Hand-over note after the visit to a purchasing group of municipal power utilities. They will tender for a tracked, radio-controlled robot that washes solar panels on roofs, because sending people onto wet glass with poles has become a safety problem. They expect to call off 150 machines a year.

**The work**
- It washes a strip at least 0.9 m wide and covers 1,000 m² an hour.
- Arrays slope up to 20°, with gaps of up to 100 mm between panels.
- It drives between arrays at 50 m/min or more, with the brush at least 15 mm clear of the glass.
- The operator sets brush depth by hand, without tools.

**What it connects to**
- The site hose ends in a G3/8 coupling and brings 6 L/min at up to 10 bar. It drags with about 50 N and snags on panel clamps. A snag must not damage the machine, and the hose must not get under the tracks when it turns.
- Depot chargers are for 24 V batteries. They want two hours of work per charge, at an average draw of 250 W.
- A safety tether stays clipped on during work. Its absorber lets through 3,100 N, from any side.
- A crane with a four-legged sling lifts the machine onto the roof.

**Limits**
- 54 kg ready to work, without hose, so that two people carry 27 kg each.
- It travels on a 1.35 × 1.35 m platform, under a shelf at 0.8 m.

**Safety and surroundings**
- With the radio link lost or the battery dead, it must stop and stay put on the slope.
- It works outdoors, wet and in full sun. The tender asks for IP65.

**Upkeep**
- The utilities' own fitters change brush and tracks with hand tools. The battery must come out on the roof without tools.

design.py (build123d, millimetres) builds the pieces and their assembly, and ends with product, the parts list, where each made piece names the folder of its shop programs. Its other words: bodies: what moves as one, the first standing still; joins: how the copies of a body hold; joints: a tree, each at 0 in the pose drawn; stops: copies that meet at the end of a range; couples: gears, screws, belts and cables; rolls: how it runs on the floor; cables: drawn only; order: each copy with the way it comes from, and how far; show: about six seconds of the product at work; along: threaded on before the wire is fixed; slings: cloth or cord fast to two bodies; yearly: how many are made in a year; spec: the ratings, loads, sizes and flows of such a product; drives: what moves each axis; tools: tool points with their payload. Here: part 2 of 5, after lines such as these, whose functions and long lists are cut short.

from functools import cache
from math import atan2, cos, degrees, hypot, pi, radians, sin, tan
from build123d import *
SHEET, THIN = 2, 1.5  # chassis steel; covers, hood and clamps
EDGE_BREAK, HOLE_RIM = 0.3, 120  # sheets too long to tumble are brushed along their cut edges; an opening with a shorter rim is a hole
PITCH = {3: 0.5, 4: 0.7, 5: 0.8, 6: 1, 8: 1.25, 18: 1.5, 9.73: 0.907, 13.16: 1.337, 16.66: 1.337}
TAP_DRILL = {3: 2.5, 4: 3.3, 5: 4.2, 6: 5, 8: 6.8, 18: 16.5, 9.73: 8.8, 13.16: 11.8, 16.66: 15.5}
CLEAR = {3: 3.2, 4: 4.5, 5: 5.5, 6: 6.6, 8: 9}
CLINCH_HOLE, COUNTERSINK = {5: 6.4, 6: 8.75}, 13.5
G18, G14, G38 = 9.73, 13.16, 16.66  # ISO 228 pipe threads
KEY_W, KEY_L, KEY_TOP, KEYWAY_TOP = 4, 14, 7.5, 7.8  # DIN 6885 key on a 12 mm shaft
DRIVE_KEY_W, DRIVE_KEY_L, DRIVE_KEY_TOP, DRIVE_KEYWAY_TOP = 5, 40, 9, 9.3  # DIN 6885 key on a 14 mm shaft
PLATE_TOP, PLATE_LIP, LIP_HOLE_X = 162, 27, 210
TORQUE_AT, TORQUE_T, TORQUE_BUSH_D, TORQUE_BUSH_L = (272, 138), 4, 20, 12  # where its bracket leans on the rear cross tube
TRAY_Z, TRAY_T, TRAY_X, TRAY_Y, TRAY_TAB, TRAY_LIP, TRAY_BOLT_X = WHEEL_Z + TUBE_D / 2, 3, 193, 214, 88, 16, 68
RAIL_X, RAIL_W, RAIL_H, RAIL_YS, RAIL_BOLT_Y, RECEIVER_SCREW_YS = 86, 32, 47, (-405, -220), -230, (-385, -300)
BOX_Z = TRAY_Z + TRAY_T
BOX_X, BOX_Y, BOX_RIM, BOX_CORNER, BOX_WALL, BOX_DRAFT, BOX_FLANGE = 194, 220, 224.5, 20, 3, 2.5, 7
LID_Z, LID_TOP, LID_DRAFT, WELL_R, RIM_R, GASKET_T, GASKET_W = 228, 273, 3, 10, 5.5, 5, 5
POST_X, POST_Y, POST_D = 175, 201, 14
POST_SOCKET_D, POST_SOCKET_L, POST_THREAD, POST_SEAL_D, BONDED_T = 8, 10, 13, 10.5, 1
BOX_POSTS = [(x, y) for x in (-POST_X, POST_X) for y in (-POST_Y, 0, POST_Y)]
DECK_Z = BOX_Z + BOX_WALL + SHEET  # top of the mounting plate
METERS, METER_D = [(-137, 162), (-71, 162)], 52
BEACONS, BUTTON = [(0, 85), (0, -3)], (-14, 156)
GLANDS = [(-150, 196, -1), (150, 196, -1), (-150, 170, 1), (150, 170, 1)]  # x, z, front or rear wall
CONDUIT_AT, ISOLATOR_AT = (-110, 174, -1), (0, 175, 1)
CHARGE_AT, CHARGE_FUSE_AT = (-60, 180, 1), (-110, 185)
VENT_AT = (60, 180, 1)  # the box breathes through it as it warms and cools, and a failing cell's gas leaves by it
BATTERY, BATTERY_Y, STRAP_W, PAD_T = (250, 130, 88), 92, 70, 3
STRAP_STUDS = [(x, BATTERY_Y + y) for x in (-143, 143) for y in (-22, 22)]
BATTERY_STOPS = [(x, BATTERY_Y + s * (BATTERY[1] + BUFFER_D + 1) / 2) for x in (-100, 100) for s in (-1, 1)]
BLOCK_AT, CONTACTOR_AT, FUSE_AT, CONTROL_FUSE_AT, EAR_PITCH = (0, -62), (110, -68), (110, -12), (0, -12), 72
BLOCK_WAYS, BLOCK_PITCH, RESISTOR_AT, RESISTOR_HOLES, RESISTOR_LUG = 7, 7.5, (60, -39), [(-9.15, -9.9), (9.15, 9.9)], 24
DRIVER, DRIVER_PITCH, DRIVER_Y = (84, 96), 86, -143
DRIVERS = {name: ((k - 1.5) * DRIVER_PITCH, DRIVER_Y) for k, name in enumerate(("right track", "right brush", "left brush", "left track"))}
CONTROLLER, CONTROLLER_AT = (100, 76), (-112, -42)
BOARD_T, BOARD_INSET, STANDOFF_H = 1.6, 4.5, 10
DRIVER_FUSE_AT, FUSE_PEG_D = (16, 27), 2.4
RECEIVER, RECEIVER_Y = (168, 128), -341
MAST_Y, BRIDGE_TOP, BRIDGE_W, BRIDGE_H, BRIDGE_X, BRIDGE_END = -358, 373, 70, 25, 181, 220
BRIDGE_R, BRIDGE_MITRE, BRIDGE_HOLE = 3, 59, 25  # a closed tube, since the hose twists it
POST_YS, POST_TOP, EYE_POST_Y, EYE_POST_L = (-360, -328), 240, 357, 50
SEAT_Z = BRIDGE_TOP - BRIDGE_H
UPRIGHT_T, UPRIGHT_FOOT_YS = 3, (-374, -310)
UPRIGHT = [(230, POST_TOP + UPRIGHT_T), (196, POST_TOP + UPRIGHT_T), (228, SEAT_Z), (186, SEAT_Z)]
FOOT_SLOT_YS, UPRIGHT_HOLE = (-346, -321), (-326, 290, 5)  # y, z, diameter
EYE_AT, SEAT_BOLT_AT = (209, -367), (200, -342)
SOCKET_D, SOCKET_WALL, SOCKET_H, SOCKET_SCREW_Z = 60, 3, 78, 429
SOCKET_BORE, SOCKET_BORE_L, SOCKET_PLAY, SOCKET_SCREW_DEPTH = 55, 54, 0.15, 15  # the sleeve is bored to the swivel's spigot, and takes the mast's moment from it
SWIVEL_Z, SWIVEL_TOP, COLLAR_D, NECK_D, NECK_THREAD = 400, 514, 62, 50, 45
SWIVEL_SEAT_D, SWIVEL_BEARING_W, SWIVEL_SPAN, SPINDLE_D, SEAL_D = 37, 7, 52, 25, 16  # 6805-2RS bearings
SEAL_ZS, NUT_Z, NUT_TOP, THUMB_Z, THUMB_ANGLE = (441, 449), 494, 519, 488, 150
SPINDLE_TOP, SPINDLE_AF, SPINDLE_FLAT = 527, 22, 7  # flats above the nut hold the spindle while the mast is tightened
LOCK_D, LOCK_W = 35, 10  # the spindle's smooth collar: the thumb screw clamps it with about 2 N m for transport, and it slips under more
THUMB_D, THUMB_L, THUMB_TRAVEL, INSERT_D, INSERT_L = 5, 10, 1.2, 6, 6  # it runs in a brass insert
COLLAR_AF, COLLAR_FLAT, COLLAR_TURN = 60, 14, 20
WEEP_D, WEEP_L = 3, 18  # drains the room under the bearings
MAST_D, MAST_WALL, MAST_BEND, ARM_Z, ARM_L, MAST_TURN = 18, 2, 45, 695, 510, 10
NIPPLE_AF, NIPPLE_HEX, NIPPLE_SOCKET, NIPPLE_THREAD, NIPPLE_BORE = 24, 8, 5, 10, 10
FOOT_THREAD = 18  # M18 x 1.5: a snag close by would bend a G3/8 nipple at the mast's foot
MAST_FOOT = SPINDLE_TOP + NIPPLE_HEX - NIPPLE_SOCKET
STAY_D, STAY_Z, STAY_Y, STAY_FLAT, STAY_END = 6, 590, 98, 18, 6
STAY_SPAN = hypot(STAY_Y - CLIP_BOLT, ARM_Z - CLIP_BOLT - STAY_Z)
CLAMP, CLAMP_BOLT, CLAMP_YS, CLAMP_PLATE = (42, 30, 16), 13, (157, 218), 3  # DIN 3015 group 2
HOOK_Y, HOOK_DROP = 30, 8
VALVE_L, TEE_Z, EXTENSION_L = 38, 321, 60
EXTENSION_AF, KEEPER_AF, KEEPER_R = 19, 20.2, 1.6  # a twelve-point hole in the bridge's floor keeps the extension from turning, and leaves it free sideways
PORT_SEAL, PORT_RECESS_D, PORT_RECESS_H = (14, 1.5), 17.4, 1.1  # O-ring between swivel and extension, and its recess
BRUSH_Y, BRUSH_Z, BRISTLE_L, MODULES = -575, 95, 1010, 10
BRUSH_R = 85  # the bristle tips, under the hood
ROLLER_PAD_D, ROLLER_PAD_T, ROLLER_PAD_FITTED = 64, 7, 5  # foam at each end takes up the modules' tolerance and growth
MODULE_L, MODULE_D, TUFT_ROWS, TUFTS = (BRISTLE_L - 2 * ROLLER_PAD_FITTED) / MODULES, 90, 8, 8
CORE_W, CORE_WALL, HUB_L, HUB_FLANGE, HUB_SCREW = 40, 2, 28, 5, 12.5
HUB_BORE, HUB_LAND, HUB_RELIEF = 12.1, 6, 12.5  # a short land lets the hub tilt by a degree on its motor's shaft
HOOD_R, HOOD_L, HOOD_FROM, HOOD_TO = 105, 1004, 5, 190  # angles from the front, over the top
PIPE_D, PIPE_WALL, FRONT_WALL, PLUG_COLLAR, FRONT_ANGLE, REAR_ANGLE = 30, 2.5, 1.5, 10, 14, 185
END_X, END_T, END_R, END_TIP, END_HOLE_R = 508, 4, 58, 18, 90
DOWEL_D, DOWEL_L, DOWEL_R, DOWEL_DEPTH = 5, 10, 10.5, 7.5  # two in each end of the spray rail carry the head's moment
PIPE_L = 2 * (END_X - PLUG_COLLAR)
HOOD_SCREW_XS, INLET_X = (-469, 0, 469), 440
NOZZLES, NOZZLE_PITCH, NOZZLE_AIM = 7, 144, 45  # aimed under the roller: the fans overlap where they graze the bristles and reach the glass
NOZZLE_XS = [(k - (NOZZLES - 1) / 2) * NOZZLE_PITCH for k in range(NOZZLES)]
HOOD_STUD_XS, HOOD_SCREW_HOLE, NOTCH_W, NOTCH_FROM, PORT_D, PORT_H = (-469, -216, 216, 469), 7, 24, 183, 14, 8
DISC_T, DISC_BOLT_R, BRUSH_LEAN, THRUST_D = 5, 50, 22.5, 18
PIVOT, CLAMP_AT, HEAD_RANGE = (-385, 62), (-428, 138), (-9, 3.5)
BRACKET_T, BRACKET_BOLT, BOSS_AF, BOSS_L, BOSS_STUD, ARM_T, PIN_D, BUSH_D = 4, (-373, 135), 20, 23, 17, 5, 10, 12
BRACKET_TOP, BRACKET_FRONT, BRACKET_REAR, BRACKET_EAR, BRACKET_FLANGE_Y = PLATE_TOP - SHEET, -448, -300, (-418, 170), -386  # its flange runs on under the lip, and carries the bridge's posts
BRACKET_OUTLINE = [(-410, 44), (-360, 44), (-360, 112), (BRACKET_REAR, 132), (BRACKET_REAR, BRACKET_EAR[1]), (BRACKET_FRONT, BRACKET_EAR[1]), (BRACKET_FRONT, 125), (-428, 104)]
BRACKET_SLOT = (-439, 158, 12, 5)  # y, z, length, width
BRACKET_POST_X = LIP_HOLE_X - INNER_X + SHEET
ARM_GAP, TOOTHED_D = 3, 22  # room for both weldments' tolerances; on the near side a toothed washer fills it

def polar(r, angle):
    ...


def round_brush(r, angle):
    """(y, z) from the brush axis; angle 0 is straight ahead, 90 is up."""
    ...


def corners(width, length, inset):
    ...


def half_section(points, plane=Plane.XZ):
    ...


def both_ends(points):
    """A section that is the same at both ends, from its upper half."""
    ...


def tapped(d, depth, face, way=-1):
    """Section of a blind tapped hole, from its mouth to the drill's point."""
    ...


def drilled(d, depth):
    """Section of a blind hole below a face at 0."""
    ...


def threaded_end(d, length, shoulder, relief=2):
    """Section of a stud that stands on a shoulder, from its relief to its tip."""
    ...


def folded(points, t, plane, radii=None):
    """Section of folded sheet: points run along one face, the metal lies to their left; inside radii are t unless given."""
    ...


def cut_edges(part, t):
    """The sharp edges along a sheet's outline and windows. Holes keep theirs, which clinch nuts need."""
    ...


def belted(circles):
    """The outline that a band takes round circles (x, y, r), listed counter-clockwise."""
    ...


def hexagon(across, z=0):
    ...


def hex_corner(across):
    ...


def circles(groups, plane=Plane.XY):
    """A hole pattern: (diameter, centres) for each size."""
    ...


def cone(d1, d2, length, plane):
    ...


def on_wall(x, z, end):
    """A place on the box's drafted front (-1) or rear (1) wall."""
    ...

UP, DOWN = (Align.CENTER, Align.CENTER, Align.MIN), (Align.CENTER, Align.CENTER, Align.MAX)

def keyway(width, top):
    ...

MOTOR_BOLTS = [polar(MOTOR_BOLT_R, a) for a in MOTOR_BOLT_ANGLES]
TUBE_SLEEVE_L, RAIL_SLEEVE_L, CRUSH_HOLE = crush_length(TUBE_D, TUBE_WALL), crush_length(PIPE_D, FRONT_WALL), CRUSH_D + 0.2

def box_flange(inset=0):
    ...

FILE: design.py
def tub_body(inset):
    """The tub's outside, or with an inset of one wall the room in it; the rim is at z = 0."""
    with BuildPart() as body:
        with BuildSketch():
            RectangleRounded(2 * (BOX_X - inset), 2 * (BOX_Y - inset), BOX_CORNER - inset)
        extrude(amount=BOX_RIM - BOX_Z - inset, dir=(0, 0, -1), taper=BOX_DRAFT)
        fillet(body.edges().group_by(Axis.Z)[0], 6 - inset)
    return body.part


def lid_body(inset):
    """The lid's outside or its room, with a well at each screw; the rim is at z = 0."""
    with BuildPart() as body:
        with BuildSketch() as plan:
            Rectangle(2 * (BOX_X - 1 - inset), 2 * (BOX_Y - 1 - inset))
            with Locations(*[(x * (1 + 30 / POST_X), y * (1 + 30 / POST_Y)) for x, y in BOX_POSTS if y]):
                RectangleRounded(60 + 2 * (WELL_R + inset), 60 + 2 * (WELL_R + inset), WELL_R + inset, mode=Mode.SUBTRACT)
            with Locations((-POST_X - 30, 0), (POST_X + 30, 0)):
                SlotCenterToCenter(60, 2 * (WELL_R + inset), mode=Mode.SUBTRACT)
            fillet([v for v in plan.vertices() if abs(v.X) > BOX_X - inset - 2 or abs(v.Y) > BOX_Y - inset - 2], 8 - inset)
        extrude(amount=LID_TOP - LID_Z - inset, taper=LID_DRAFT)
        fillet(body.edges().group_by(Axis.Z)[-1], 5.5 - inset)
    return body.part


def rim_edges(part, z):
    """Where the wall meets the flange's face at that height."""
    return part.faces().filter_by(Plane.XY).filter_by_position(Axis.Z, z - 0.1, z + 0.1)[0].inner_wires()[0].edges()


WALL_HOLES = [(16.5, at) for at in GLANDS] + [(20.5, CONDUIT_AT), (20.5, CHARGE_AT), (20.5, VENT_AT), (22.5, ISOLATOR_AT)]
LID_HOLES = [(METER_D + 0.5, METERS), (16.5, BEACONS), (12.5, [BUTTON]), (POST_SOCKET_D + 0.5, BOX_POSTS)]


@cache
def make_tub():
    with BuildPart() as tub:
        extrude(box_flange(), -BOX_WALL)
        add(tub_body(0))
        add(tub_body(BOX_WALL), mode=Mode.SUBTRACT)
        fillet(rim_edges(tub.part, 0), RIM_R)
        fillet(rim_edges(tub.part, -BOX_WALL), RIM_R - BOX_WALL)
        extrude(circles([(CLEAR[5], BOX_POSTS)], Plane.XY.offset(BOX_Z - BOX_RIM)), BOX_WALL, mode=Mode.SUBTRACT)
        for d, at in WALL_HOLES:
            with Locations(Pos(0, 0, -BOX_RIM) * on_wall(*at)):
                Hole(d / 2, 2 * BOX_WALL)
    return tub.part


@cache
def make_lid():
    with BuildPart() as lid:
        extrude(box_flange(), BOX_WALL)
        add(lid_body(0))
        add(lid_body(BOX_WALL), mode=Mode.SUBTRACT)
        fillet(rim_edges(lid.part, 0), RIM_R)
        fillet(rim_edges(lid.part, BOX_WALL), RIM_R - BOX_WALL)
        extrude(circles(LID_HOLES), LID_TOP - LID_Z, mode=Mode.SUBTRACT)
    return lid.part


@cache
def make_gasket():
    with BuildPart() as gasket:
        extrude(box_flange(), GASKET_T)
        extrude(box_flange(GASKET_W), GASKET_T, mode=Mode.SUBTRACT)
    return gasket.part


POST_L = LID_Z - DECK_Z
BOX_POST = [  # the socket takes a knock on the lid screw off its thread
    *reversed(tapped(5, 15, 0, 1)), (POST_D / 2, 0, 0.5), (POST_D / 2, POST_L, 0.5), (POST_SOCKET_D / 2, POST_L, 0.5), (POST_SOCKET_D / 2, POST_L - POST_SOCKET_L),
    (2.5, POST_L - POST_SOCKET_L), *tapped(5, POST_THREAD, POST_L - POST_SOCKET_L)[1:]]
KNOB_Z, LID_SHANK, LID_COLLAR, LID_SPIGOT, LID_STUD = 69, 44, (12, 4), 13, 12
LOW_SHANK, KNURLED_H = 34, 11.5
LID_FOOT = [
    (4, LID_COLLAR[1]), (LID_COLLAR[0] / 2, LID_COLLAR[1], 0.5), (LID_COLLAR[0] / 2, 0, 0.4), (POST_SOCKET_D / 2 - 0.08, 0), (POST_SOCKET_D / 2 - 0.08, -LID_SPIGOT, 0.5),
    *[(r, -z, *c) for r, z, *c in threaded_end(5, LID_STUD, LID_SPIGOT)], (0, -LID_SPIGOT - LID_STUD)]
LID_SCREW = [(0, KNOB_Z + 8), (3, KNOB_Z + 8, 0.6), (3, LID_SHANK), (4, LID_SHANK, 0.5), *LID_FOOT]
LOW_SCREW = [(0, LOW_SHANK + KNURLED_H), *reversed(threaded_end(5, KNURLED_H, LOW_SHANK)), (4, LOW_SHANK, 0.5), *LID_FOOT]


@cache
def make_box_post():
    with BuildPart() as post:
        revolve(half_section(BOX_POST), Axis.Z)
    return post.part


@cache
def make_lid_screw():
    with BuildPart() as screw:
        revolve(half_section(LID_SCREW), Axis.Z)
    return screw.part


@cache
def make_low_lid_screw():
    with BuildPart() as screw:
        revolve(half_section(LOW_SCREW), Axis.Z)
    return screw.part


def ears(at):
    return [(at[0] + s * EAR_PITCH / 2, at[1]) for s in (-1, 1)]


def board_holes(size, at=(0, 0)):
    return [(at[0] + x, at[1] + y) for x, y in corners(*size, BOARD_INSET)]


DECK_UNITS = {"Terminal block": BLOCK_AT, "Contactor": CONTACTOR_AT, "Fuse holder": FUSE_AT, "Control fuse holder": CONTROL_FUSE_AT, "Charge fuse holder": CHARGE_FUSE_AT}
UNIT_STUDS = [xy for at in DECK_UNITS.values() for xy in ears(at)]
DECK_STUDS = STRAP_STUDS + BATTERY_STOPS + UNIT_STUDS
RESISTOR_STUDS = [(RESISTOR_AT[0] + x, RESISTOR_AT[1] + y) for x, y in RESISTOR_HOLES]
DECK_STANDOFFS = [p for at in DRIVERS.values() for p in board_holes(DRIVER, at)] + board_holes(CONTROLLER, CONTROLLER_AT)


@cache
def make_mounting_plate():
    with BuildPart() as plate:
        with BuildSketch():
            RectangleRounded(2 * POST_X + 16, 2 * POST_Y + 16, 9)
            with Locations((-62, BATTERY_Y), (62, BATTERY_Y)):
                RectangleRounded(90, 90, 12, mode=Mode.SUBTRACT)
        extrude(amount=SHEET)
        extrude(circles([(POST_SEAL_D, BOX_POSTS), (5, DECK_STUDS), (3, RESISTOR_STUDS), (4.2, DECK_STANDOFFS)]), SHEET, mode=Mode.SUBTRACT)
    return plate.part


@cache
def make_battery_strap(brushed=True):
    x, top, foot = BATTERY[0] / 2 + 1, BATTERY[2] + PAD_T - 1, STRAP_STUDS[-1][0] + 10
    with BuildPart() as strap:
        extrude(folded([(-foot, 0), (-x, 0), (-x, top), (x, top), (x, 0), (foot, 0)], THIN, Plane.XZ), STRAP_W / 2, both=True)
        extrude(circles([(CLEAR[5], [(sx, sy - BATTERY_Y) for sx, sy in STRAP_STUDS])]), THIN, mode=Mode.SUBTRACT)
        if brushed:
            chamfer(cut_edges(strap.part, THIN), EDGE_BREAK)
    return strap.part


@cache
def make_battery_pad():
    with BuildPart() as pad:
        with BuildSketch():
            RectangleRounded(BATTERY[0] - 20, STRAP_W - 6, 5)
        extrude(amount=PAD_T)
    return pad.part


def bare_board(size):
    with BuildSketch() as outline:
        RectangleRounded(*size, 2)
        with Locations(*board_holes(size)):
            Circle(CLEAR[3] / 2, mode=Mode.SUBTRACT)
    return outline.sketch


@cache
def make_driver_board():
    with BuildPart() as board:
        extrude(bare_board(DRIVER), BOARD_T)
        with Locations(DRIVER_FUSE_AT):
            Hole(FUSE_PEG_D / 2)
    return board.part


@cache
def make_control_board():
    with BuildPart() as board:
        extrude(bare_board(CONTROLLER), BOARD_T)
    return board.part


# ---------------------------------------------------------------- bridge
def hex_post(across, length, thread, depth):
    return both_ends([(hex_corner(across), length / 2, 1), *tapped(thread, depth, length / 2)])


POST_AF, EYE_POST_AF = 12, 16
BRIDGE_POST = hex_post(POST_AF, POST_TOP - PLATE_TOP, 6, 16)
EYE_POST = hex_post(EYE_POST_AF, EYE_POST_L, 8, 16)
BRIDGE_TIP = BRIDGE_X + BRIDGE_H * tan(radians(BRIDGE_MITRE))
BRIDGE_HOLES = [(CLEAR[d], [(s * x, y - MAST_Y) for s in (-1, 1)]) for d, (x, y) in ((8, EYE_AT), (6, SEAT_BOLT_AT))]


@cache
def make_bridge_post():
    with BuildPart() as post:
        revolve(half_section(BRIDGE_POST), Axis.Z)
        extrude(hexagon(POST_AF), POST_TOP, both=True, mode=Mode.INTERSECT)
    return post.part


@cache
def make_eye_post():
    with BuildPart() as post:
        revolve(half_section(EYE_POST), Axis.Z)
        extrude(hexagon(EYE_POST_AF), EYE_POST_L, both=True, mode=Mode.INTERSECT)
    return post.part


@cache
def make_left_upright():
    top, foot = (MAST_Y - BRIDGE_W / 2, MAST_Y + BRIDGE_W / 2), UPRIGHT_FOOT_YS
    heights = (POST_TOP, POST_TOP + 14, SEAT_Z - 14, SEAT_Z)
    with BuildPart() as upright:
        extrude(folded([(x - LIP_HOLE_X, z - POST_TOP) for x, z in UPRIGHT], UPRIGHT_T, Plane.XZ), BRIDGE_W, both=True)
        with BuildSketch(Plane.YZ):
            front, rear = ([(ys[k] - MAST_Y, z - POST_TOP) for ys, z in zip((foot, foot, top, top), heights)] for k in (0, 1))
            Polygon(*rear, *reversed(front))
        extrude(amount=BRIDGE_W, both=True, mode=Mode.INTERSECT)
        with BuildSketch():
            with Locations((0, POST_YS[0] - MAST_Y)):
                Circle(CLEAR[6] / 2)
            with Locations((0, sum(FOOT_SLOT_YS) / 2 - MAST_Y)):
                SlotCenterToCenter(FOOT_SLOT_YS[1] - FOOT_SLOT_YS[0], CLEAR[6], rotation=90)
        extrude(amount=UPRIGHT_T, mode=Mode.SUBTRACT)
        extrude(circles([(d, spots[1:]) for d, spots in BRIDGE_HOLES], Plane((-LIP_HOLE_X, 0, SEAT_Z - POST_TOP))), -UPRIGHT_T, mode=Mode.SUBTRACT)
        (x0, z0), (x1, z1), (y, z, d) = *UPRIGHT[1:3], UPRIGHT_HOLE
        with Locations(Plane((x0 + (x1 - x0) * (z - z0) / (z1 - z0) - LIP_HOLE_X, y - MAST_Y, z - POST_TOP), z_dir=(z1 - z0, 0, x0 - x1))):
            Hole(d / 2, 2 * UPRIGHT_T)
    return upright.part


@cache
def make_right_upright():
    with BuildPart() as upright:
        add(mirror(make_left_upright(), Plane.YZ, mode=Mode.PRIVATE))
    return upright.part


def keeper_outline():
    with BuildSketch() as outline:
        with PolarLocations(0, 2, angular_range=60):
            RegularPolygon(KEEPER_AF / 2, 6, major_radius=False)
        fillet(outline.vertices().filter_by(lambda v: hypot(v.X, v.Y) > 0.55 * KEEPER_AF), KEEPER_R)
    return outline.sketch


@cache
def make_bridge():
    """Its origin is the middle of its section."""
    half = BRIDGE_H / 2
    with BuildPart() as bridge:
        with BuildSketch(Plane.YZ):
            RectangleRounded(BRIDGE_W, BRIDGE_H, BRIDGE_R)
            RectangleRounded(BRIDGE_W - 2 * SHEET, BRIDGE_H - 2 * SHEET, BRIDGE_R - SHEET, mode=Mode.SUBTRACT)
        extrude(amount=BRIDGE_END, both=True)
        with BuildSketch(Plane.XZ):
            Polygon((-BRIDGE_TIP, -half), (BRIDGE_TIP, -half), (BRIDGE_X, half), (-BRIDGE_X, half))
        extrude(amount=BRIDGE_W, both=True, mode=Mode.INTERSECT)
        extrude(circles([(BRIDGE_HOLE, [(0, 0)])]), half, mode=Mode.SUBTRACT)
        extrude(keeper_outline(), -half, mode=Mode.SUBTRACT)
        extrude(circles(BRIDGE_HOLES), -half, mode=Mode.SUBTRACT)
    return bridge.part


SWIVEL_SLEEVE = [
    (SOCKET_D / 2 - SOCKET_WALL, 0), (SOCKET_D / 2, 0), (SOCKET_D / 2, SOCKET_H), (SOCKET_BORE / 2, SOCKET_H, 0.5),
    (SOCKET_BORE / 2, SOCKET_H - SOCKET_BORE_L), (SOCKET_D / 2 - SOCKET_WALL, SOCKET_H - SOCKET_BORE_L)]


@cache
def make_swivel_sleeve():
    with BuildPart() as sleeve:
        revolve(half_section(SWIVEL_SLEEVE), Axis.Z)
        extrude(circles([(CLEAR[6], [(0, SOCKET_SCREW_Z - BRIDGE_TOP)])], Plane.YZ), -SOCKET_D, mode=Mode.SUBTRACT)
    return sleeve.part


# ---------------------------------------------------------------- swivel and mast
def from_z(base, points):
    return [(r, z - base, *size) for r, z, *size in points]


COLLAR_Z, SPIGOT_R, LOWER_SEAT = BRIDGE_TOP + SOCKET_H, (SOCKET_BORE - SOCKET_PLAY) / 2, SWIVEL_TOP - SWIVEL_SPAN
SWIVEL_BORE = SWIVEL_SEAT_D - 0.09  # both bearings are pressed into the acetal, between its ledge and the nut
NECK_RELIEF, NECK_GROOVE, COLLAR_TOP, SEAL_FLOOR, PORT_L = (NUT_Z - 0.5, NUT_Z + 2.5), (479, 483), 474, 432, 13
SWIVEL_BODY = from_z(SWIVEL_Z, [
    (G14 / 2, SWIVEL_Z + PORT_RECESS_H), (PORT_RECESS_D / 2, SWIVEL_Z + PORT_RECESS_H), (PORT_RECESS_D / 2, SWIVEL_Z), (SPIGOT_R, SWIVEL_Z, 1), (SPIGOT_R, COLLAR_Z), (COLLAR_D / 2, COLLAR_Z, 0.5), (COLLAR_D / 2, COLLAR_TOP, 3), (NECK_D / 2, COLLAR_TOP),
    (NECK_D / 2, NECK_GROOVE[0]), (NECK_D / 2 - 2, NECK_GROOVE[0]), (NECK_D / 2 - 2, NECK_GROOVE[1]), (NECK_D / 2, NECK_GROOVE[1]),
    (NECK_D / 2, NECK_RELIEF[0]), (NECK_THREAD / 2 - 1.1, NECK_RELIEF[0]), (NECK_THREAD / 2 - 1.1, NECK_RELIEF[1]),
    (NECK_THREAD / 2, NECK_RELIEF[1]), (NECK_THREAD / 2, SWIVEL_TOP, 1), (SWIVEL_BORE / 2, SWIVEL_TOP, 0.5), (SWIVEL_BORE / 2, LOWER_SEAT), (16.5, LOWER_SEAT), (16.5, LOWER_SEAT - 2),
    (SEAL_D / 2, LOWER_SEAT - 2, 1.5), (SEAL_D / 2, SEAL_FLOOR + 2), (SEAL_D / 2 - 0.25, SEAL_FLOOR + 2), (SEAL_D / 2 - 0.25, SEAL_FLOOR),
    (TAP_DRILL[G14] / 2, SEAL_FLOOR), (TAP_DRILL[G14] / 2, SWIVEL_Z + PORT_L), (G14 / 2, SWIVEL_Z + PORT_L)])
THUMB = Plane((0, 0, THUMB_Z - SWIVEL_Z), z_dir=(*polar(1, THUMB_ANGLE), 0))
NUT_R, NUT_RIBS, NUT_SKIRT, NUT_BORE, LIP_SEAL_W = 26, 8, 6, 33, 4
WEEP = Plane((0, COLLAR_D / 2, LOWER_SEAT - 2 - SWIVEL_Z), x_dir=(1, 0, 0), y_dir=(0, 1, 0))
SWIVEL_NUT = from_z(NUT_Z, [(NECK_THREAD / 2, NUT_Z, 0.4), (NUT_R, NUT_Z, 0.5), (NUT_R, NUT_Z + NUT_SKIRT), (NUT_R + 2.5, NUT_Z + NUT_SKIRT), (NUT_R + 2.5, NUT_TOP, 1), (NUT_BORE / 2, NUT_TOP, 0.5), (NUT_BORE / 2, SWIVEL_TOP), (NECK_THREAD / 2 + 0.3, SWIVEL_TOP), (NECK_THREAD / 2 + 0.3, SWIVEL_TOP - 3), (NECK_THREAD / 2, SWIVEL_TOP - 3)])
NOSE_Z, NOSE_R, SEAL_GROOVE_R, SEAL_GROOVE_W, WATERWAY_D, WAIST_R = 435, SEAL_D / 2 - 0.05, 6.35, 2.6, 8, 13.9
SPINDLE = from_z(NOSE_Z, [
    (WATERWAY_D / 2, NOSE_Z), (NOSE_R, NOSE_Z, 1),
    *[p for z in SEAL_ZS for p in ((NOSE_R, z - SEAL_GROOVE_W / 2), (SEAL_GROOVE_R, z - SEAL_GROOVE_W / 2), (SEAL_GROOVE_R, z + SEAL_GROOVE_W / 2), (NOSE_R, z + SEAL_GROOVE_W / 2))],
    (NOSE_R, LOWER_SEAT), (SPINDLE_D / 2, LOWER_SEAT, 0.5), (SPINDLE_D / 2, LOWER_SEAT + SWIVEL_BEARING_W), (WAIST_R, LOWER_SEAT + SWIVEL_BEARING_W),
    (WAIST_R, THUMB_Z - LOCK_W / 2), (LOCK_D / 2, THUMB_Z - LOCK_W / 2, 0.5), (LOCK_D / 2, THUMB_Z + LOCK_W / 2, 0.5), (WAIST_R, THUMB_Z + LOCK_W / 2), (WAIST_R, SWIVEL_TOP - SWIVEL_BEARING_W),
    (SPINDLE_D / 2, SWIVEL_TOP - SWIVEL_BEARING_W), (SPINDLE_D / 2, SPINDLE_TOP, 0.5), *tapped(FOOT_THREAD, PORT_L, SPINDLE_TOP)[:-1], (WATERWAY_D / 2, SPINDLE_TOP - PORT_L - 2 * PITCH[FOOT_THREAD] - 2.55)])
NIPPLE, FOOT_NIPPLE = (
    [(MAST_D / 2 + 0.1, -NIPPLE_HEX, 0.4), (hex_corner(NIPPLE_AF), -NIPPLE_HEX, 1.4), (hex_corner(NIPPLE_AF), 0, 1.4), *threaded_end(d, NIPPLE_THREAD, 0), (bore / 2, NIPPLE_THREAD), (bore / 2, NIPPLE_SOCKET - NIPPLE_HEX), (MAST_D / 2 + 0.1, NIPPLE_SOCKET - NIPPLE_HEX)]
    for d, bore in ((G38, NIPPLE_BORE), (FOOT_THREAD, WATERWAY_D)))


@cache
def make_swivel_body():
    with BuildPart() as body:
        revolve(half_section(SWIVEL_BODY), Axis.Z)
        screw = Plane((-SPIGOT_R, 0, SOCKET_SCREW_Z - SWIVEL_Z), x_dir=(0, 1, 0), y_dir=(-1, 0, 0))
        revolve(half_section([(0, 1), (3, 1), *tapped(6, SOCKET_SCREW_DEPTH, 0)[1:]], screw), Axis(screw.origin, screw.y_dir), mode=Mode.SUBTRACT)
        add(cone(INSERT_D, INSERT_D, NECK_D, THUMB), mode=Mode.SUBTRACT)
        revolve(half_section(drilled(WEEP_D, WEEP_L), WEEP), Axis(WEEP.origin, WEEP.y_dir), mode=Mode.SUBTRACT)
        with BuildSketch(Plane.XY.offset(COLLAR_Z - SWIVEL_Z)):
            Circle(COLLAR_D)
            Rectangle(COLLAR_AF, COLLAR_AF, COLLAR_TURN, mode=Mode.SUBTRACT)
        extrude(amount=COLLAR_FLAT, mode=Mode.SUBTRACT)
    return body.part


def nut_outline():
    with BuildSketch() as outline:
        Circle(NUT_R)
        with PolarLocations(NUT_R - 1, NUT_RIBS):
            Circle(3.3)
        fillet([v for v in outline.vertices() if abs(hypot(v.X, v.Y) - NUT_R) < 0.01], 3.2)
    return outline.sketch


@cache
def make_swivel_nut():
    with BuildPart() as nut:
        revolve(half_section(SWIVEL_NUT), Axis.Z)
        extrude(nut_outline(), NUT_TOP - NUT_Z, mode=Mode.INTERSECT)
    return nut.part


@cache
def make_spindle():
    with BuildPart() as spindle:
        revolve(half_section(SPINDLE), Axis.Z)
        with BuildSketch(Plane.XY.offset(SPINDLE_TOP - NOSE_Z)):
            Circle(SPINDLE_D)
            Rectangle(SPINDLE_AF, 2 * SPINDLE_D, mode=Mode.SUBTRACT)
        extrude(amount=-SPINDLE_FLAT, mode=Mode.SUBTRACT)
    return spindle.part


@cache
def make_mast_nipple():
    with BuildPart() as nipple:
        revolve(half_section(NIPPLE), Axis.Z)
        extrude(hexagon(NIPPLE_AF), 2 * NIPPLE_HEX, both=True, mode=Mode.INTERSECT)
    return nipple.part


@cache
def make_foot_nipple():
    with BuildPart() as nipple:
        revolve(half_section(FOOT_NIPPLE), Axis.Z)
        extrude(hexagon(NIPPLE_AF), 2 * NIPPLE_HEX, both=True, mode=Mode.INTERSECT)
    return nipple.part


@cache
def make_mast():
    with BuildPart() as mast:
        with BuildLine(Plane.YZ):
            FilletPolyline((0, 0), (0, ARM_Z - MAST_FOOT), (ARM_L, ARM_Z - MAST_FOOT), radius=MAST_BEND)
        with BuildSketch():
            Circle(MAST_D / 2)
            Circle(MAST_D / 2 - MAST_WALL, mode=Mode.SUBTRACT)
        sweep()
    return mast.part


STAY_T = 0.4 * STAY_D


@cache
def make_stay():
    end = STAY_SPAN / 2 + STAY_END
    with BuildPart() as stay:
        extrude(circles([(STAY_D, [(0, 0)])], Plane.YZ), end - STAY_FLAT - 1.2 * STAY_D)
        with BuildSketch(Plane.YZ.offset(end - STAY_FLAT - 1.2 * STAY_D)):
            Circle(STAY_D / 2)
        with BuildSketch(Plane.YZ.offset(end - STAY_FLAT)) as flat:
            Rectangle(1.96 * STAY_D, STAY_T)
        loft()
        extrude(flat.sketch, STAY_FLAT)
        with Locations((STAY_SPAN / 2, 0)):
            Hole(CLEAR[5] / 2)
        mirror(about=Plane.YZ)
    return stay.part


@cache
def make_hook_plate():
    with BuildPart() as plate:
        extrude(belted([(-11, -17, 4), (11, -17, 4), (HOOK_Y, -HOOK_DROP, 11), (11, 17, 4), (-11, 17, 4)]), CLAMP_PLATE)
        extrude(circles([(CLEAR[6], [(0, -CLAMP_BOLT), (0, CLAMP_BOLT)]), (12, [(HOOK_Y, -HOOK_DROP)])]), CLAMP_PLATE, mode=Mode.SUBTRACT)
    return plate.part


# ---------------------------------------------------------------- brush head
PIPE_R = HOOD_R + PIPE_D / 2
FRONT_PIPE, REAR_PIPE = round_brush(PIPE_R, FRONT_ANGLE), round_brush(PIPE_R, REAR_ANGLE)
HEAD_BOSS = [*reversed(tapped(8, 14, -BOSS_L, 1)), (hex_corner(BOSS_AF), -BOSS_L, 1.4), (hex_corner(BOSS_AF), 0, 1.4), *threaded_end(8, BOSS_STUD, 0), (0, BOSS_STUD)]
PIN_AF, PIN_SHOULDER = 18, ARM_GAP + ARM_T + 2
PIVOT_PIN = [(0, -5), (hex_corner(PIN_AF), -5, 1.2), (hex_corner(PIN_AF), 0, 1.2), (PIN_D / 2 - 0.03, 0), (PIN_D / 2 - 0.03, PIN_SHOULDER), *threaded_end(8, 12, PIN_SHOULDER), (0, PIN_SHOULDER + 12)]
PIPE_PLUG, FRONT_PLUG = (
    [(0, -PLUG_COLLAR - 6), (spigot, -PLUG_COLLAR - 6, 1), (spigot, -PLUG_COLLAR), (PIPE_D / 2, -PLUG_COLLAR, 1), (PIPE_D / 2, 0, 1), *threaded_end(8, 16, 0), (0, 16)]
    for spigot in (PIPE_D / 2 - PIPE_WALL - 0.1, PIPE_D / 2 - FRONT_WALL - 0.1))

HUB_W, HUB_D = CORE_W - 2 * CORE_WALL - 0.3, 46
BRUSH_HUB = [
    (HUB_BORE / 2, -HUB_FLANGE, 0.5), (27, -HUB_FLANGE, 0.5), (27, 0), (HUB_D / 2, 0), (HUB_D / 2, HUB_L, 1),
    (HUB_RELIEF / 2, HUB_L, 0.5), (HUB_RELIEF / 2, HUB_LAND - HUB_FLANGE + 0.1), (HUB_BORE / 2, HUB_LAND - HUB_FLANGE)]


@cache
def make_left_head_bracket():
    """Lies on the inner plate at x = 0; in y and z it has the machine's origin."""
    (ear_y, ear_z), relief = BRACKET_EAR, 1.5 * BRACKET_T
    fold_y, fold_z, low = ear_y + relief, BRACKET_TOP - 2 * BRACKET_T, BRACKET_OUTLINE[0][1]
    with BuildPart() as bracket:
        extrude(folded([(0, low), (0, BRACKET_TOP), (SHEET - PLATE_LIP, BRACKET_TOP)], BRACKET_T, Plane.XZ.offset(-BRACKET_REAR)), BRACKET_REAR - fold_y)
        with Locations((0, BRACKET_FRONT, low)):
            Box(BRACKET_T, fold_y - BRACKET_FRONT, ear_z - low, align=(Align.MAX, Align.MIN, Align.MIN))
        with BuildSketch(Plane.YZ) as side:
            Polygon(*BRACKET_OUTLINE)
            fillet(side.vertices().filter_by(lambda v: v.X < ear_y or v.Y < fold_z), 6)
            with Locations((ear_y + relief / 2, ear_z)):
                SlotCenterToCenter(2 * (ear_z - fold_z + 1), relief, rotation=90, mode=Mode.SUBTRACT)
            with Locations(BRACKET_SLOT[:2]):
                SlotCenterToCenter(*BRACKET_SLOT[2:], rotation=90, mode=Mode.SUBTRACT)
            with Locations(PIVOT, CLAMP_AT, BRACKET_BOLT):
                Circle(CLEAR[8] / 2, mode=Mode.SUBTRACT)
        extrude(amount=-PLATE_LIP, mode=Mode.INTERSECT)
        with BuildSketch(Plane.XY.offset(BRACKET_TOP)):
            Polygon((SHEET - PLATE_LIP, BRACKET_FLANGE_Y), (SHEET - PLATE_LIP, fold_y), (-2.5 * BRACKET_T, fold_y))
            with Locations(*[(BRACKET_POST_X, y) for y in POST_YS]):
                Circle(CLEAR[6] / 2)
        extrude(amount=-BRACKET_T, mode=Mode.SUBTRACT)
    return bracket.part


@cache
def make_right_head_bracket():
    with BuildPart() as bracket:
        add(mirror(make_left_head_bracket(), Plane.YZ, mode=Mode.PRIVATE))
    return bracket.part


@cache
def make_head_boss():
    with BuildPart() as boss:
        revolve(half_section(HEAD_BOSS), Axis.Z)
        extrude(hexagon(BOSS_AF), 2 * BOSS_L, both=True, mode=Mode.INTERSECT)
    return boss.part


@cache
def make_pivot_pin():
    with BuildPart() as pin:
        revolve(half_section(PIVOT_PIN), Axis.Z)
        extrude(hexagon(PIN_AF), 30, both=True, mode=Mode.INTERSECT)
    return pin.part


@cache
def make_head_arm():
    reach, angle = hypot(CLAMP_AT[0] - PIVOT[0], CLAMP_AT[1] - PIVOT[1]), degrees(atan2(CLAMP_AT[1] - PIVOT[1], CLAMP_AT[0] - PIVOT[0]))
    ends = [angle + a for a in HEAD_RANGE]
    pipe = (BRUSH_Y + REAR_PIPE[0] - PIVOT[0], BRUSH_Z + REAR_PIPE[1] - PIVOT[1])
    with BuildPart() as arm:
        extrude(belted([(0, 0, 15), (*polar(reach, ends[0]), 15), (*polar(reach, ends[1]), 15), (pipe[0] + 6, pipe[1] - 21, 4)]), ARM_T)
        with BuildSketch():
            with BuildLine(mode=Mode.PRIVATE) as path:
                CenterArc((0, 0), reach, ends[0], ends[1] - ends[0])
            SlotArc(path.line.edge(), PIN_D + 0.5)
            Circle(BUSH_D / 2)
            with Locations(pipe):
                Circle(PIPE_D / 2 + 0.05)
        extrude(amount=ARM_T, mode=Mode.SUBTRACT)
    return arm.part


def pipe_section(wall):
    with BuildSketch(Plane.YZ) as section:
        Circle(PIPE_D / 2)
        Circle(PIPE_D / 2 - wall, mode=Mode.SUBTRACT)
    return section.sketch


@cache
def make_front_rail():
    with BuildPart() as rail:
        extrude(pipe_section(FRONT_WALL), PIPE_L / 2, both=True)
        with Locations(*[(x, 0) for x in HOOD_SCREW_XS]):
            Hole(CLEAR[6] / 2)
            Cylinder(CRUSH_HOLE / 2, PIPE_D, align=DOWN, mode=Mode.SUBTRACT)
    return rail.part


NOZZLE_PORTS = [Rot(NOZZLE_AIM, 0, 0) * Pos(x, 0, PIPE_D / 2) for x in NOZZLE_XS]
PORT_BOSS = [(G18 / 2, 0, 0.4), (PORT_D / 2 - 0.05, 0, 0.3), (PORT_D / 2 - 0.05, -PORT_H, 0.5), (G18 / 2, -PORT_H)]


@cache
def make_port_boss():
    """Gives a nozzle a full Rp1/8 thread, and the inlet a flat seat as well."""
    with BuildPart() as boss:
        revolve(half_section(PORT_BOSS), Axis.Z)
    return boss.part


@cache
def make_spray_rail():
    with BuildPart() as rail:
        extrude(pipe_section(PIPE_WALL), PIPE_L / 2, both=True)
        extrude(circles([(PORT_D, [(x, 0) for x in NOZZLE_XS])], Plane(Rot(NOZZLE_AIM, 0, 0))), PIPE_D, mode=Mode.SUBTRACT)  # nozzle ports
        extrude(circles([(PORT_D, [(INLET_X, 0)])], Plane.XZ), -PIPE_D, mode=Mode.SUBTRACT)
    return rail.part


@cache
def make_rail_plug():
    with BuildPart() as plug:
        revolve(half_section(PIPE_PLUG), Axis.Z)
        for x in (-DOWEL_R, DOWEL_R):
            revolve(half_section(drilled(DOWEL_D, DOWEL_DEPTH), Plane.XZ.shift_origin((x, 0, 0))), Axis((x, 0, 0), (0, 0, 1)), mode=Mode.SUBTRACT)
    return plug.part


@cache
def make_front_plug():
    with BuildPart() as plug:
        revolve(half_section(FRONT_PLUG), Axis.Z)
    return plug.part


def on_hood(x, angle, r):
    """A place at radius r from the brush axis, with its z axis pointing away from it."""
    y, z = round_brush(1, angle)
    return Plane((x, r * y, r * z), x_dir=(1, 0, 0), z_dir=(0, y, z)).location


@cache
def make_hood():
    with BuildPart() as hood:
        with BuildSketch(Plane.YZ):
            Circle(HOOD_R)
            Circle(HOOD_R - THIN, mode=Mode.SUBTRACT)
            Polygon((0, 0), *[round_brush(3 * HOOD_R, HOOD_FROM + (HOOD_TO - HOOD_FROM) * k / 3) for k in range(4)], mode=Mode.INTERSECT)
        extrude(amount=HOOD_L / 2, both=True)
        with Locations(*[on_hood(x, FRONT_ANGLE, HOOD_R) for x in HOOD_SCREW_XS], *[on_hood(x, REAR_ANGLE, HOOD_R) for x in HOOD_STUD_XS]):
            Hole(HOOD_SCREW_HOLE / 2, 2 * THIN)
        with BuildSketch(*[Plane.YZ.offset(x) for x in NOZZLE_XS]):  # room for each nozzle and its spanner
            Polygon((0, 0), round_brush(2 * HOOD_R, NOTCH_FROM), round_brush(2 * HOOD_R, HOOD_TO + 1))
        extrude(amount=NOTCH_W / 2, both=True, mode=Mode.SUBTRACT)
        chamfer(cut_edges(hood.part, THIN), EDGE_BREAK)
    return hood.part


END_TAPS = [polar(DISC_BOLT_R, BRUSH_LEAN + 45 * k) for k in range(8)]
DISC_BOLTS = [polar(DISC_BOLT_R, 90 * k) for k in range(4)]
END_DOWELS, DOWEL_HOLE = [round_brush(PIPE_R + r, REAR_ANGLE) for r in (-DOWEL_R, DOWEL_R)], DOWEL_D + 0.1


@cache
def make_end_plate():
    with BuildPart() as plate:
        extrude(belted([(*REAR_PIPE, END_TIP), (0, 0, END_R), (*FRONT_PIPE, END_TIP), (0, 0, END_R)]), END_T)
        extrude(circles([(CLEAR[8], [FRONT_PIPE, REAR_PIPE]), (DOWEL_HOLE, END_DOWELS), (4, END_TAPS), (CLEAR[6], [round_brush(END_HOLE_R, FRONT_ANGLE)]), (70, [(0, 0)])]), END_T, mode=Mode.SUBTRACT)
    return plate.part


@cache
def make_motor_disc():
    with BuildPart() as disc:
        Cylinder(END_R, DISC_T, align=UP)
        extrude(circles([(CLEAR[4], DISC_BOLTS), (THRUST_D + 0.2, [(0, 0)])]), DISC_T, mode=Mode.SUBTRACT)
        with Locations(*[(x, y, DISC_T) for x, y in MOTOR_BOLTS]):
            CounterSinkHole(CLEAR[6] / 2, COUNTERSINK / 2, counter_sink_angle=90)
    return disc.part


@cache
def make_brush_core():
    with BuildPart() as core:
        with BuildSketch():
            Rectangle(CORE_W, CORE_W)
            Rectangle(CORE_W - 2 * CORE_WALL, CORE_W - 2 * CORE_WALL, mode=Mode.SUBTRACT)
        extrude(amount=BRISTLE_L / 2, both=True)
        extrude(circles([(CLEAR[5], [(0, s * (BRISTLE_L / 2 - HUB_SCREW)) for s in (-1, 1)])], Plane.XZ), CORE_W, both=True, mode=Mode.SUBTRACT)
    return core.part


@cache
def make_brush_hub():
    with BuildPart() as hub:
        revolve(half_section(BRUSH_HUB), Axis.Z)
        with BuildSketch():
            Circle(HUB_D)
            Rectangle(HUB_W, HUB_W, mode=Mode.SUBTRACT)
        extrude(amount=HUB_L, mode=Mode.SUBTRACT)
        extrude(keyway(KEY_W, KEYWAY_TOP), HUB_L, both=True, mode=Mode.SUBTRACT)
        extrude(circles([(5, [(0, HUB_SCREW)])], Plane.XZ), HUB_D, both=True, mode=Mode.SUBTRACT)
    return hub.part


@cache
def make_roller_pad():
    with BuildPart() as pad:
        with BuildSketch():
            Circle(ROLLER_PAD_D / 2)
            Rectangle(CORE_W, CORE_W, mode=Mode.SUBTRACT)
        extrude(amount=ROLLER_PAD_T)
    return pad.part


@cache
def make_brush_module():
    """Nylon tufts in helical rows on a perforated core; the rows run on from one module to the next."""
    rim, step, sleeve = MODULE_D / 2, MODULE_L / TUFTS, CORE_W + 6
    spots = [(360 / TUFT_ROWS * (row + (k + 0.5) / TUFTS - 0.5), (k + 0.5) * step - MODULE_L / 2) for row in range(TUFT_ROWS) for k in range(TUFTS)]
    radial = lambda r, angle, z: Plane((*polar(r, angle), z), z_dir=(*polar(1, angle), 0))
    with BuildPart() as module:
        with BuildSketch():
            Circle(rim)
            Circle(rim - 4, mode=Mode.SUBTRACT)
            Rectangle(sleeve, sleeve)
            with PolarLocations(35, 4, 45):
                Rectangle(16, 3)
            Rectangle(CORE_W + 0.4, CORE_W + 0.4, mode=Mode.SUBTRACT)
        extrude(amount=MODULE_L / 2, both=True)
        with BuildSketch(Plane.XZ):  # open slots clear the hubs' screws, so that the stack floats on the core
            with Locations((0, -MODULE_L / 2), (0, MODULE_L / 2)):
                SlotCenterToCenter(2 * (HUB_SCREW - 2), 10, rotation=90)
        extrude(amount=rim, both=True, mode=Mode.SUBTRACT)
        add([cone(5, 5, 4, radial(rim - 3, a + 180 / TUFT_ROWS, z)) for a, z in spots], clean=False, mode=Mode.SUBTRACT)
        add([cone(7, 12, BRUSH_R - rim + 0.8, radial(rim - 1, a, z)) for a, z in spots], clean=False)
    return module.part


# ---------------------------------------------------------------- standard parts
CAP_HEAD = {5: (8.5, 5, 4), 6: (10, 6, 5)}  # across, high, key
BUTTON_HEAD = {5: (9.5, 2.75, 3), 6: (10.5, 3.3, 4)}
HEX_HEAD = {3: (5.5, 2), 4: (7, 2.8), 5: (8, 3.5), 6: (10, 4), 8: (13, 5.3)}
NUT_H, LOCK_NUT_H = {8: 6.8}, {3: (2.4, 4), 5: (4.7, 6.2), 6: (5.2, 7), 8: (6.8, 9.2)}
CLINCH = {5: (8.7, 2), 6: (11, 4)}


def shank(d, length):
    return [(0, -length), (d / 2, -length, min(0.6, 0.12 * d)), (d / 2, 0)]


def hex_blank(across, low, high):
    edge = hex_corner(across) - across / 2
    return [(hex_corner(across), low, edge), (hex_corner(across), high, edge)]


@cache
def make_turned(*points):
    with BuildPart() as part:
        revolve(half_section(list(points)), Axis.Z)
    return part.part


@cache
def make_hex_turned(across, *points):
    with BuildPart() as part:
        revolve(half_section(list(points)), Axis.Z)
        extrude(hexagon(across), 200, both=True, mode=Mode.INTERSECT)
    return part.part


@cache
def make_socket_screw(key, top, *points):
    with BuildPart() as screw:
        revolve(half_section(list(points)), Axis.Z)
        extrude(hexagon(key, top), -0.55 * key, mode=Mode.SUBTRACT)
    return screw.part


def make_cap_screw(d, length):
    across, high, key = CAP_HEAD[d]
    return make_socket_screw(key, high, *shank(d, length), (across / 2, 0), (across / 2, high, 0.1 * d), (0, high))


def make_button_screw(d, length):
    across, high, key = BUTTON_HEAD[d]
    return make_socket_screw(key, high, *shank(d, length), (across / 2, 0), (across / 2, 0.15 * high), (0.45 * across, 0.4 * high), (0.35 * across, 0.75 * high), (0.23 * across, high), (0, high))


def make_countersunk_screw(d, length):
    return make_socket_screw(4, 0, *shank(d, length)[:2], (d / 2, -0.62 * d), (1.12 * d, 0), (0, 0))


@cache
def make_pan_screw(d, length):
    with BuildPart() as screw:
        revolve(half_section([*shank(d, length), (2.8, 0), (2.8, 2.4, 1.2), (0, 2.4)]), Axis.Z)
        with BuildSketch(Plane.XY.offset(2.4)):
            Rectangle(2.8, 0.7)
            Rectangle(0.7, 2.8)
        extrude(amount=-1.4, mode=Mode.SUBTRACT)
    return screw.part


def make_hex_bolt(d, length):
    across, high = HEX_HEAD[d]
    return make_hex_turned(across, *shank(d, length), *hex_blank(across, 0, high), (0, high))


def make_nut(d, across, high):
    return make_hex_turned(across, (d / 2, 0), *hex_blank(across, 0, high), (d / 2, high))


def make_lock_nut(d):
    across, (body, high) = HEX_HEAD[d][0], LOCK_NUT_H[d]
    return make_hex_turned(across, (d / 2, 0), *hex_blank(across, 0, body), (0.47 * across, body), (0.4 * across, high), (d / 2, high))


def make_ring(bore, outside, high):
    return make_turned((bore / 2, 0), (outside / 2, 0), (outside / 2, high), (bore / 2, high))


def make_clinch_nut(d):
    across, high = CLINCH[d]
    return make_turned((d / 2, -0.9), (CLINCH_HOLE[d] / 2, -0.9), (CLINCH_HOLE[d] / 2, 0), (across / 2, 0), (across / 2, high), (d / 2, high))


def make_outer_ring(lip, race, outside, width):
    return make_turned((lip / 2, 0.4), (race / 2, 0.4), (race / 2, 0), (outside / 2, 0, 0.3), (outside / 2, width, 0.3), (race / 2, width), (race / 2, width - 0.4), (lip / 2, width - 0.4))


def make_pin(d, length):
    return make_turned((0, 0), (d / 2, 0, 0.1 * d), (d / 2, length, 0.1 * d), (0, length))


@cache
def make_key():
    with BuildPart() as key:
        with BuildSketch():
            SlotOverall(DRIVE_KEY_L, DRIVE_KEY_W)
        extrude(amount=DRIVE_KEY_W)
    return key.part


@cache
def make_wing_nut():
    wing = [(4, 2.3), (4.65, 2.3), (9.5, 6), (12.5, 11.5), (8.5, 13), (3.8, 6.5)]
    with BuildPart() as nut:
        revolve(half_section([(2.5, 0), (5, 0), (4, 6.5), (2.5, 6.5)]), Axis.Z)
        extrude(half_section(wing), 1, both=True)
        mirror(about=Plane.YZ)
    return nut.part


@cache
def make_knurled_nut():
    with BuildPart() as nut:
        revolve(half_section([(2.5, 0), (5, 0), (5, 6.5), (10, 6.5, 0.4), (10, KNURLED_H, 0.4), (2.5, KNURLED_H)]), Axis.Z)
        with BuildSketch():
            with PolarLocations(10.2, 36):
                RegularPolygon(0.6, 4)
        extrude(amount=KNURLED_H, mode=Mode.SUBTRACT)
    return nut.part


@cache
def make_toothed_washer():
    with BuildPart() as washer:
        Cylinder(TOOTHED_D / 2, ARM_GAP, align=UP)
        Hole(4.2)
        with Locations((0, 0, 0), (0, 0, ARM_GAP)):
            with PolarLocations(TOOTHED_D / 2 - 2, 24):
                Box(7.6, 0.7, 0.7, rotation=(45, 0, 0), mode=Mode.SUBTRACT)
    return washer.part


def make_torque_bush():
    return make_turned(*both_ends([(TORQUE_BUSH_D / 2 + 0.02, TORQUE_T, 0.5), (6, TORQUE_T), (6, TORQUE_BUSH_L / 2), (4.05, TORQUE_BUSH_L / 2)]))


def make_lip_seal():
    lip = SPINDLE_D / 2 - 0.2
    return make_turned((lip + 1, 0), (NUT_BORE / 2, 0, 0.3), (NUT_BORE / 2, LIP_SEAL_W), (lip + 1, LIP_SEAL_W), (lip, LIP_SEAL_W / 2))


@cache
def make_o_ring(bore, cord):
    with BuildPart() as ring:
        Torus((bore + cord) / 2, cord / 2)
    return ring.part


@cache
def make_eye_bolt():
    with BuildPart() as eye:
        revolve(half_section([*shank(8, 13), (10, 0), (10, 3), (6, 7), (0, 7)]), Axis.Z)
        with Locations(Plane.XZ.shift_origin((0, 0, 19))):
            Torus(14, 4)
    return eye.part


@cache
def make_gland():
    with BuildPart() as gland:
        revolve(half_section([(0, -8), (8, -8), (8, 2), (7.6, 2), (7.6, 5.5), (10.6, 5.5), (10.6, 19), (10, 20.1), (7.6, 25), (0, 25)]), Axis.Z)
        extrude(hexagon(19), 3.5)
        Hole(5)
    return gland.part


# ---------------------------------------------------------------- bought units
def ribbed(radius, count, z=0):
    with BuildSketch(Plane.XY.offset(z)) as outline:
        Circle(radius)
        with PolarLocations(1.12 * radius, count):
            Circle(0.25 * radius, mode=Mode.SUBTRACT)
    return outline.sketch


@cache
def make_lid_knob():
    with BuildPart() as knob:
        revolve(half_section([(3, 0), (5.5, 0), (6.5, 5), (11, 8), (11, 15), (8, 18), (0, 19), (0, 9), (3, 9)]), Axis.Z)
        extrude(ribbed(11.2, 8), 20, mode=Mode.INTERSECT)
    return knob.part


@cache
def make_thumb_screw():
    with BuildPart() as screw:
        revolve(half_section([*shank(THUMB_D, THUMB_L), (4, 0), (4, 3), (7.5, 4), (7.5, 9, 1), (0, 9)]), Axis.Z)
        extrude(ribbed(7.6, 8), THUMB_L + 1, both=True, mode=Mode.INTERSECT)
    return screw.part


@cache
def make_wing_knob():
    with BuildPart() as knob:
        revolve(half_section([*shank(8, 20), (9, 0), (9, 4), (7.5, 18), (0, 18)]), Axis.Z)
        with BuildSketch(Plane.XZ) as wings:
            Polygon((-29, 9), (-22, 9), (-8, 13), (8, 13), (22, 9), (29, 9), (29, 18), (10, 24), (-10, 24), (-29, 18))
            fillet(wings.vertices(), 3)
        extrude(amount=6, both=True)
    return knob.part


BEACON_BASE = 24
SEAL_T, SEAL_FITTED = 2, 1.5  # sealing washers under beacons, meters and button, free and squeezed


def make_beacon_base():
    return make_turned((4, -12), (8, -12), (8, 0), (35, 0, 1), (35, BEACON_BASE), (31, BEACON_BASE), (31, 8), (12, 8), (12, BEACON_BASE + 10, 2), (0, BEACON_BASE + 10), (0, 4), (4, 4))


@cache
def make_beacon_lens():
    with BuildPart() as lens:
        with BuildSketch(Plane.XZ):
            with BuildLine():
                Polyline((0, 25), (29, 17), (31, 0), (35, 0), (35, 5), (33, 6), (32, 17))
                ThreePointArc((32, 17), (30.5, 21), (27, 23.5))
                RadiusArc((27, 23.5), (0, 28), -90)
                Line((0, 28), (0, 25))
            make_face()
        revolve(axis=Axis.Z)
    return lens.part


def make_meter():
    return make_turned((0, -38), (METER_D / 2, -38, 2), (METER_D / 2, 0), (29.5, 0), (29.5, 4, 1.5), (22, 4), (22, 3), (23, 3), (23, 1), (0, 1))


def make_charge_socket():
    return make_turned((0, -24), (8, -24, 1), (8, -11), (10, -11), (10, 0), (14, 0), (14, 3), (10.5, 3), (10.5, 14), (8.5, 14), (8.5, 10), (0, 10))


@cache
def make_charge_cap():
    with BuildPart() as cap:
        revolve(half_section([(10.5, 4), (13, 4), (13, 17, 1), (0, 17), (0, 14), (10.5, 14)]), Axis.Z)
        extrude(ribbed(13.1, 10), 18, mode=Mode.INTERSECT)
    return cap.part


@cache
def make_vent():
    with BuildPart() as vent:
        revolve(half_section([(7, -10), (10, -10), (10, 0), *hex_blank(24, 0, 4), (10, 4), (10, 7), (12, 7), (12, 13, 2), (0, 13), (0, 3), (7, 3)]), Axis.Z)
        extrude(hexagon(24), 13, both=True, mode=Mode.INTERSECT)
        with BuildSketch(Plane.XY.offset(4)):
            with PolarLocations(10, 6):
                Rectangle(4, 5)
        extrude(amount=3, mode=Mode.SUBTRACT)
    return vent.part


ISOLATOR_STOP = 18


@cache
def make_isolator_plate():
    with BuildPart() as plate:
        with BuildSketch():
            RectangleRounded(64, 64, 6)
        extrude(amount=7)
        Cylinder(11, 14, align=DOWN)
        Hole(3.05)
        extrude(circles([(4, [(0, ISOLATOR_STOP)])]), 11)
    return plate.part


@cache
def make_isolator_knob():
    with BuildPart() as knob:
        add(cone(52, 48, 10, Plane.XY))
        with BuildSketch(Plane.XY.offset(10)):
            SlotOverall(46, 12, rotation=90)
        extrude(amount=15, taper=4)
        Cylinder(3, 34, align=DOWN)
        with BuildSketch():
            with BuildLine(mode=Mode.PRIVATE) as path:
                CenterArc((0, 0), ISOLATOR_STOP, 90, 90)
            SlotArc(path.line.edge(), 4.1)
        extrude(amount=4.5, mode=Mode.SUBTRACT)
    return knob.part


@cache
def make_isolator_switch():
    with BuildPart() as switch:
        with BuildSketch():
            RectangleRounded(46, 46, 4)
        extrude(amount=42)
        Cylinder(11, 13, align=UP, mode=Mode.SUBTRACT)
        Cylinder(3.05, 25, align=UP, mode=Mode.SUBTRACT)
    return switch.part


@cache
def make_battery():
    with BuildPart() as battery:
        Box(*BATTERY, align=UP)
        fillet(battery.edges(), 5)
        with Locations((80, -BATTERY[1] / 2, 62)):
            Box(32, 20, 16)
    return battery.part


def mounting_foot(width):
    with BuildSketch() as foot:
        RectangleRounded(EAR_PITCH + 14, width, 5)
        with Locations(*ears((0, 0))):
            Circle(CLEAR[5] / 2, mode=Mode.SUBTRACT)
    return foot.sketch


@cache
def make_contactor():
    with BuildPart() as contactor:
        extrude(mounting_foot(24), 4)
        Cylinder(22, 52, align=UP)
        with Locations((-11, 0, 52), (11, 0, 52)):
            Cylinder(5, 10, align=UP)
    return contactor.part


@cache
def make_fuse_holder():
    with BuildPart() as holder:
        extrude(mounting_foot(22), 4)
        Box(52, 26, 26, align=UP)
        chamfer(holder.edges().group_by(Axis.Z)[-1], 3)
    return holder.part


@cache
def make_terminal_block():
    with BuildPart() as block:
        extrude(mounting_foot(24), 4)
        Box(54, 44, 30, align=UP)
        with Locations((0, 0, 30)):
            Box(54, 3, 8, align=UP)
            with GridLocations(BLOCK_PITCH, 24, BLOCK_WAYS, 2):
                Hole(3, 4)
    return block.part


@cache
def make_resistor():
    with BuildPart() as resistor:
        with BuildSketch():
            with Locations(*[(x, y / 2) for x, y in RESISTOR_HOLES]):
                RectangleRounded(9, 18, 2)
            with Locations(*RESISTOR_HOLES):
                Circle(CLEAR[3] / 2, mode=Mode.SUBTRACT)
        extrude(amount=SHEET)
        Box(28, 13, 14, align=UP)
        extrude(circles([(3, [(0, 7)])], Plane.YZ), RESISTOR_LUG + 2, both=True)
    return resistor.part


RECEIVER_BASE, RECEIVER_H, ELBOW_Z = 72, 126, 27
RECEIVER_SCREWS = [(x, y - RECEIVER_Y) for x in (-TRAY_BOLT_X, TRAY_BOLT_X) for y in RECEIVER_SCREW_YS]


@cache
def make_receiver():
    width, length = RECEIVER
    with BuildPart() as receiver:
        with BuildSketch():
            RectangleRounded(width - 6, length - 6, 5)
        extrude(amount=RECEIVER_BASE - 18, taper=-1.5)
        with BuildSketch(Plane.XY.offset(RECEIVER_BASE - 18)):
            RectangleRounded(width, length, 5)
        extrude(amount=18)
        with BuildSketch(Plane.XY.offset(RECEIVER_BASE)):
            Rectangle(width - 3, length - 3)
            with Locations(*corners(width, length, 0)):
                RectangleRounded(32, 32, 8, mode=Mode.SUBTRACT)
        extrude(amount=RECEIVER_H - RECEIVER_BASE, taper=4)
        chamfer(receiver.edges().group_by(Axis.Z)[-1], 2)
        extrude(circles([(8, corners(width, length, 8))], Plane.XY.offset(RECEIVER_BASE)), -5, mode=Mode.SUBTRACT)
        extrude(circles([(9, [(23, 18), (-9, 18)])], Plane.YZ.offset(5 - width / 2)), -6)
        extrude(circles([(6, RECEIVER_SCREWS)]), 12, mode=Mode.SUBTRACT)
        extrude(circles([(20, [(0, ELBOW_Z)])], Plane.XZ.offset(length / 2 + 2)), -20, mode=Mode.SUBTRACT)
    return receiver.part


@cache
def make_receiver_screw():
    """The head of one of its lid's four screws."""
    with BuildPart() as head:
        revolve(half_section([(0, 0), (3.5, 0), (3.5, 3, 1.2), (0, 3)]), Axis.Z)
        with BuildSketch(Plane.XY.offset(3)):
            Rectangle(4, 0.9)
            Rectangle(0.9, 4)
        extrude(amount=-1.8, mode=Mode.SUBTRACT)
    return head.part


def make_aerial():
    return make_turned((0, 0), (6, 0), (6, 14), (14, 17), (14, 36, 4), (0, 36))


@cache
def make_conduit_elbow():
    with BuildPart() as elbow:
        with BuildLine(Plane.XZ):
            FilletPolyline((0, 0), (0, 27), (-26, 27), radius=14)
        with BuildSketch():
            Circle(12.5)
            Circle(8, mode=Mode.SUBTRACT)
        sweep()
        revolve(half_section([(8, -10), (10, -10), (10, 0), (15, 0), (15, 4), (8, 4)]), Axis.Z)
        mouth = Plane((-24, 0, 27), x_dir=(0, 1, 0), y_dir=(-1, 0, 0))
        revolve(half_section([(8, 0), (14.5, 0, 1), (14.5, 24, 1), (10.7, 24), (10.7, 6), (8, 6)], mouth), Axis(mouth.origin, mouth.y_dir))
    return elbow.part


def make_conduit_gland():
    return make_turned((8, -10), (10, -10), (10, 0), (15, 0), (15, 5), (14, 5), (14, 26, 1), (10.7, 26), (10.7, 24.2), (10, 23.7), (10.7, 23.2), (10.7, 8), (8, 8))


@cache
def make_tee():
    """Origin at the seat of its G1/4 stem; 8 mm push-in ends."""
    drop = SWIVEL_Z - EXTENSION_L - TEE_Z
    run = Plane((0, 0, -drop), x_dir=(0, 1, 0), y_dir=(1, 0, 0))
    with BuildPart() as tee:
        revolve(half_section([(0, -drop), (7, -drop), (7, -6), (9.5, -6), (9.5, 0), (G14 / 2, 0), (G14 / 2, 9, 0.8), (0, 9)]), Axis.Z)
        revolve(half_section(both_ends([(7.5, 14), (9, 14), (9, 21), (7.5, 21), (7.5, 26), (9, 26), (9, 34), (7, 34), (7, 44), (5, 44), (5, 47), (7, 47), (7, 50), (0, 50)]), run), Axis(run.origin, run.y_dir))
        revolve(half_section(both_ends([(3, 34), (4, 34), (4, 50), (0, 50)]), run), Axis(run.origin, run.y_dir), mode=Mode.SUBTRACT)
        add(cone(8, 8, drop + 10, Plane.XY.offset(-drop - 1)), mode=Mode.SUBTRACT)
    return tee.part


def make_extension():
    return make_hex_turned(EXTENSION_AF, (G14 / 2, -EXTENSION_L), *hex_blank(EXTENSION_AF, -EXTENSION_L, 0), (G14 / 2, 0), (G14 / 2, 10, 0.8), (4, 10), (4, 11 - EXTENSION_L), (G14 / 2, 11 - EXTENSION_L))
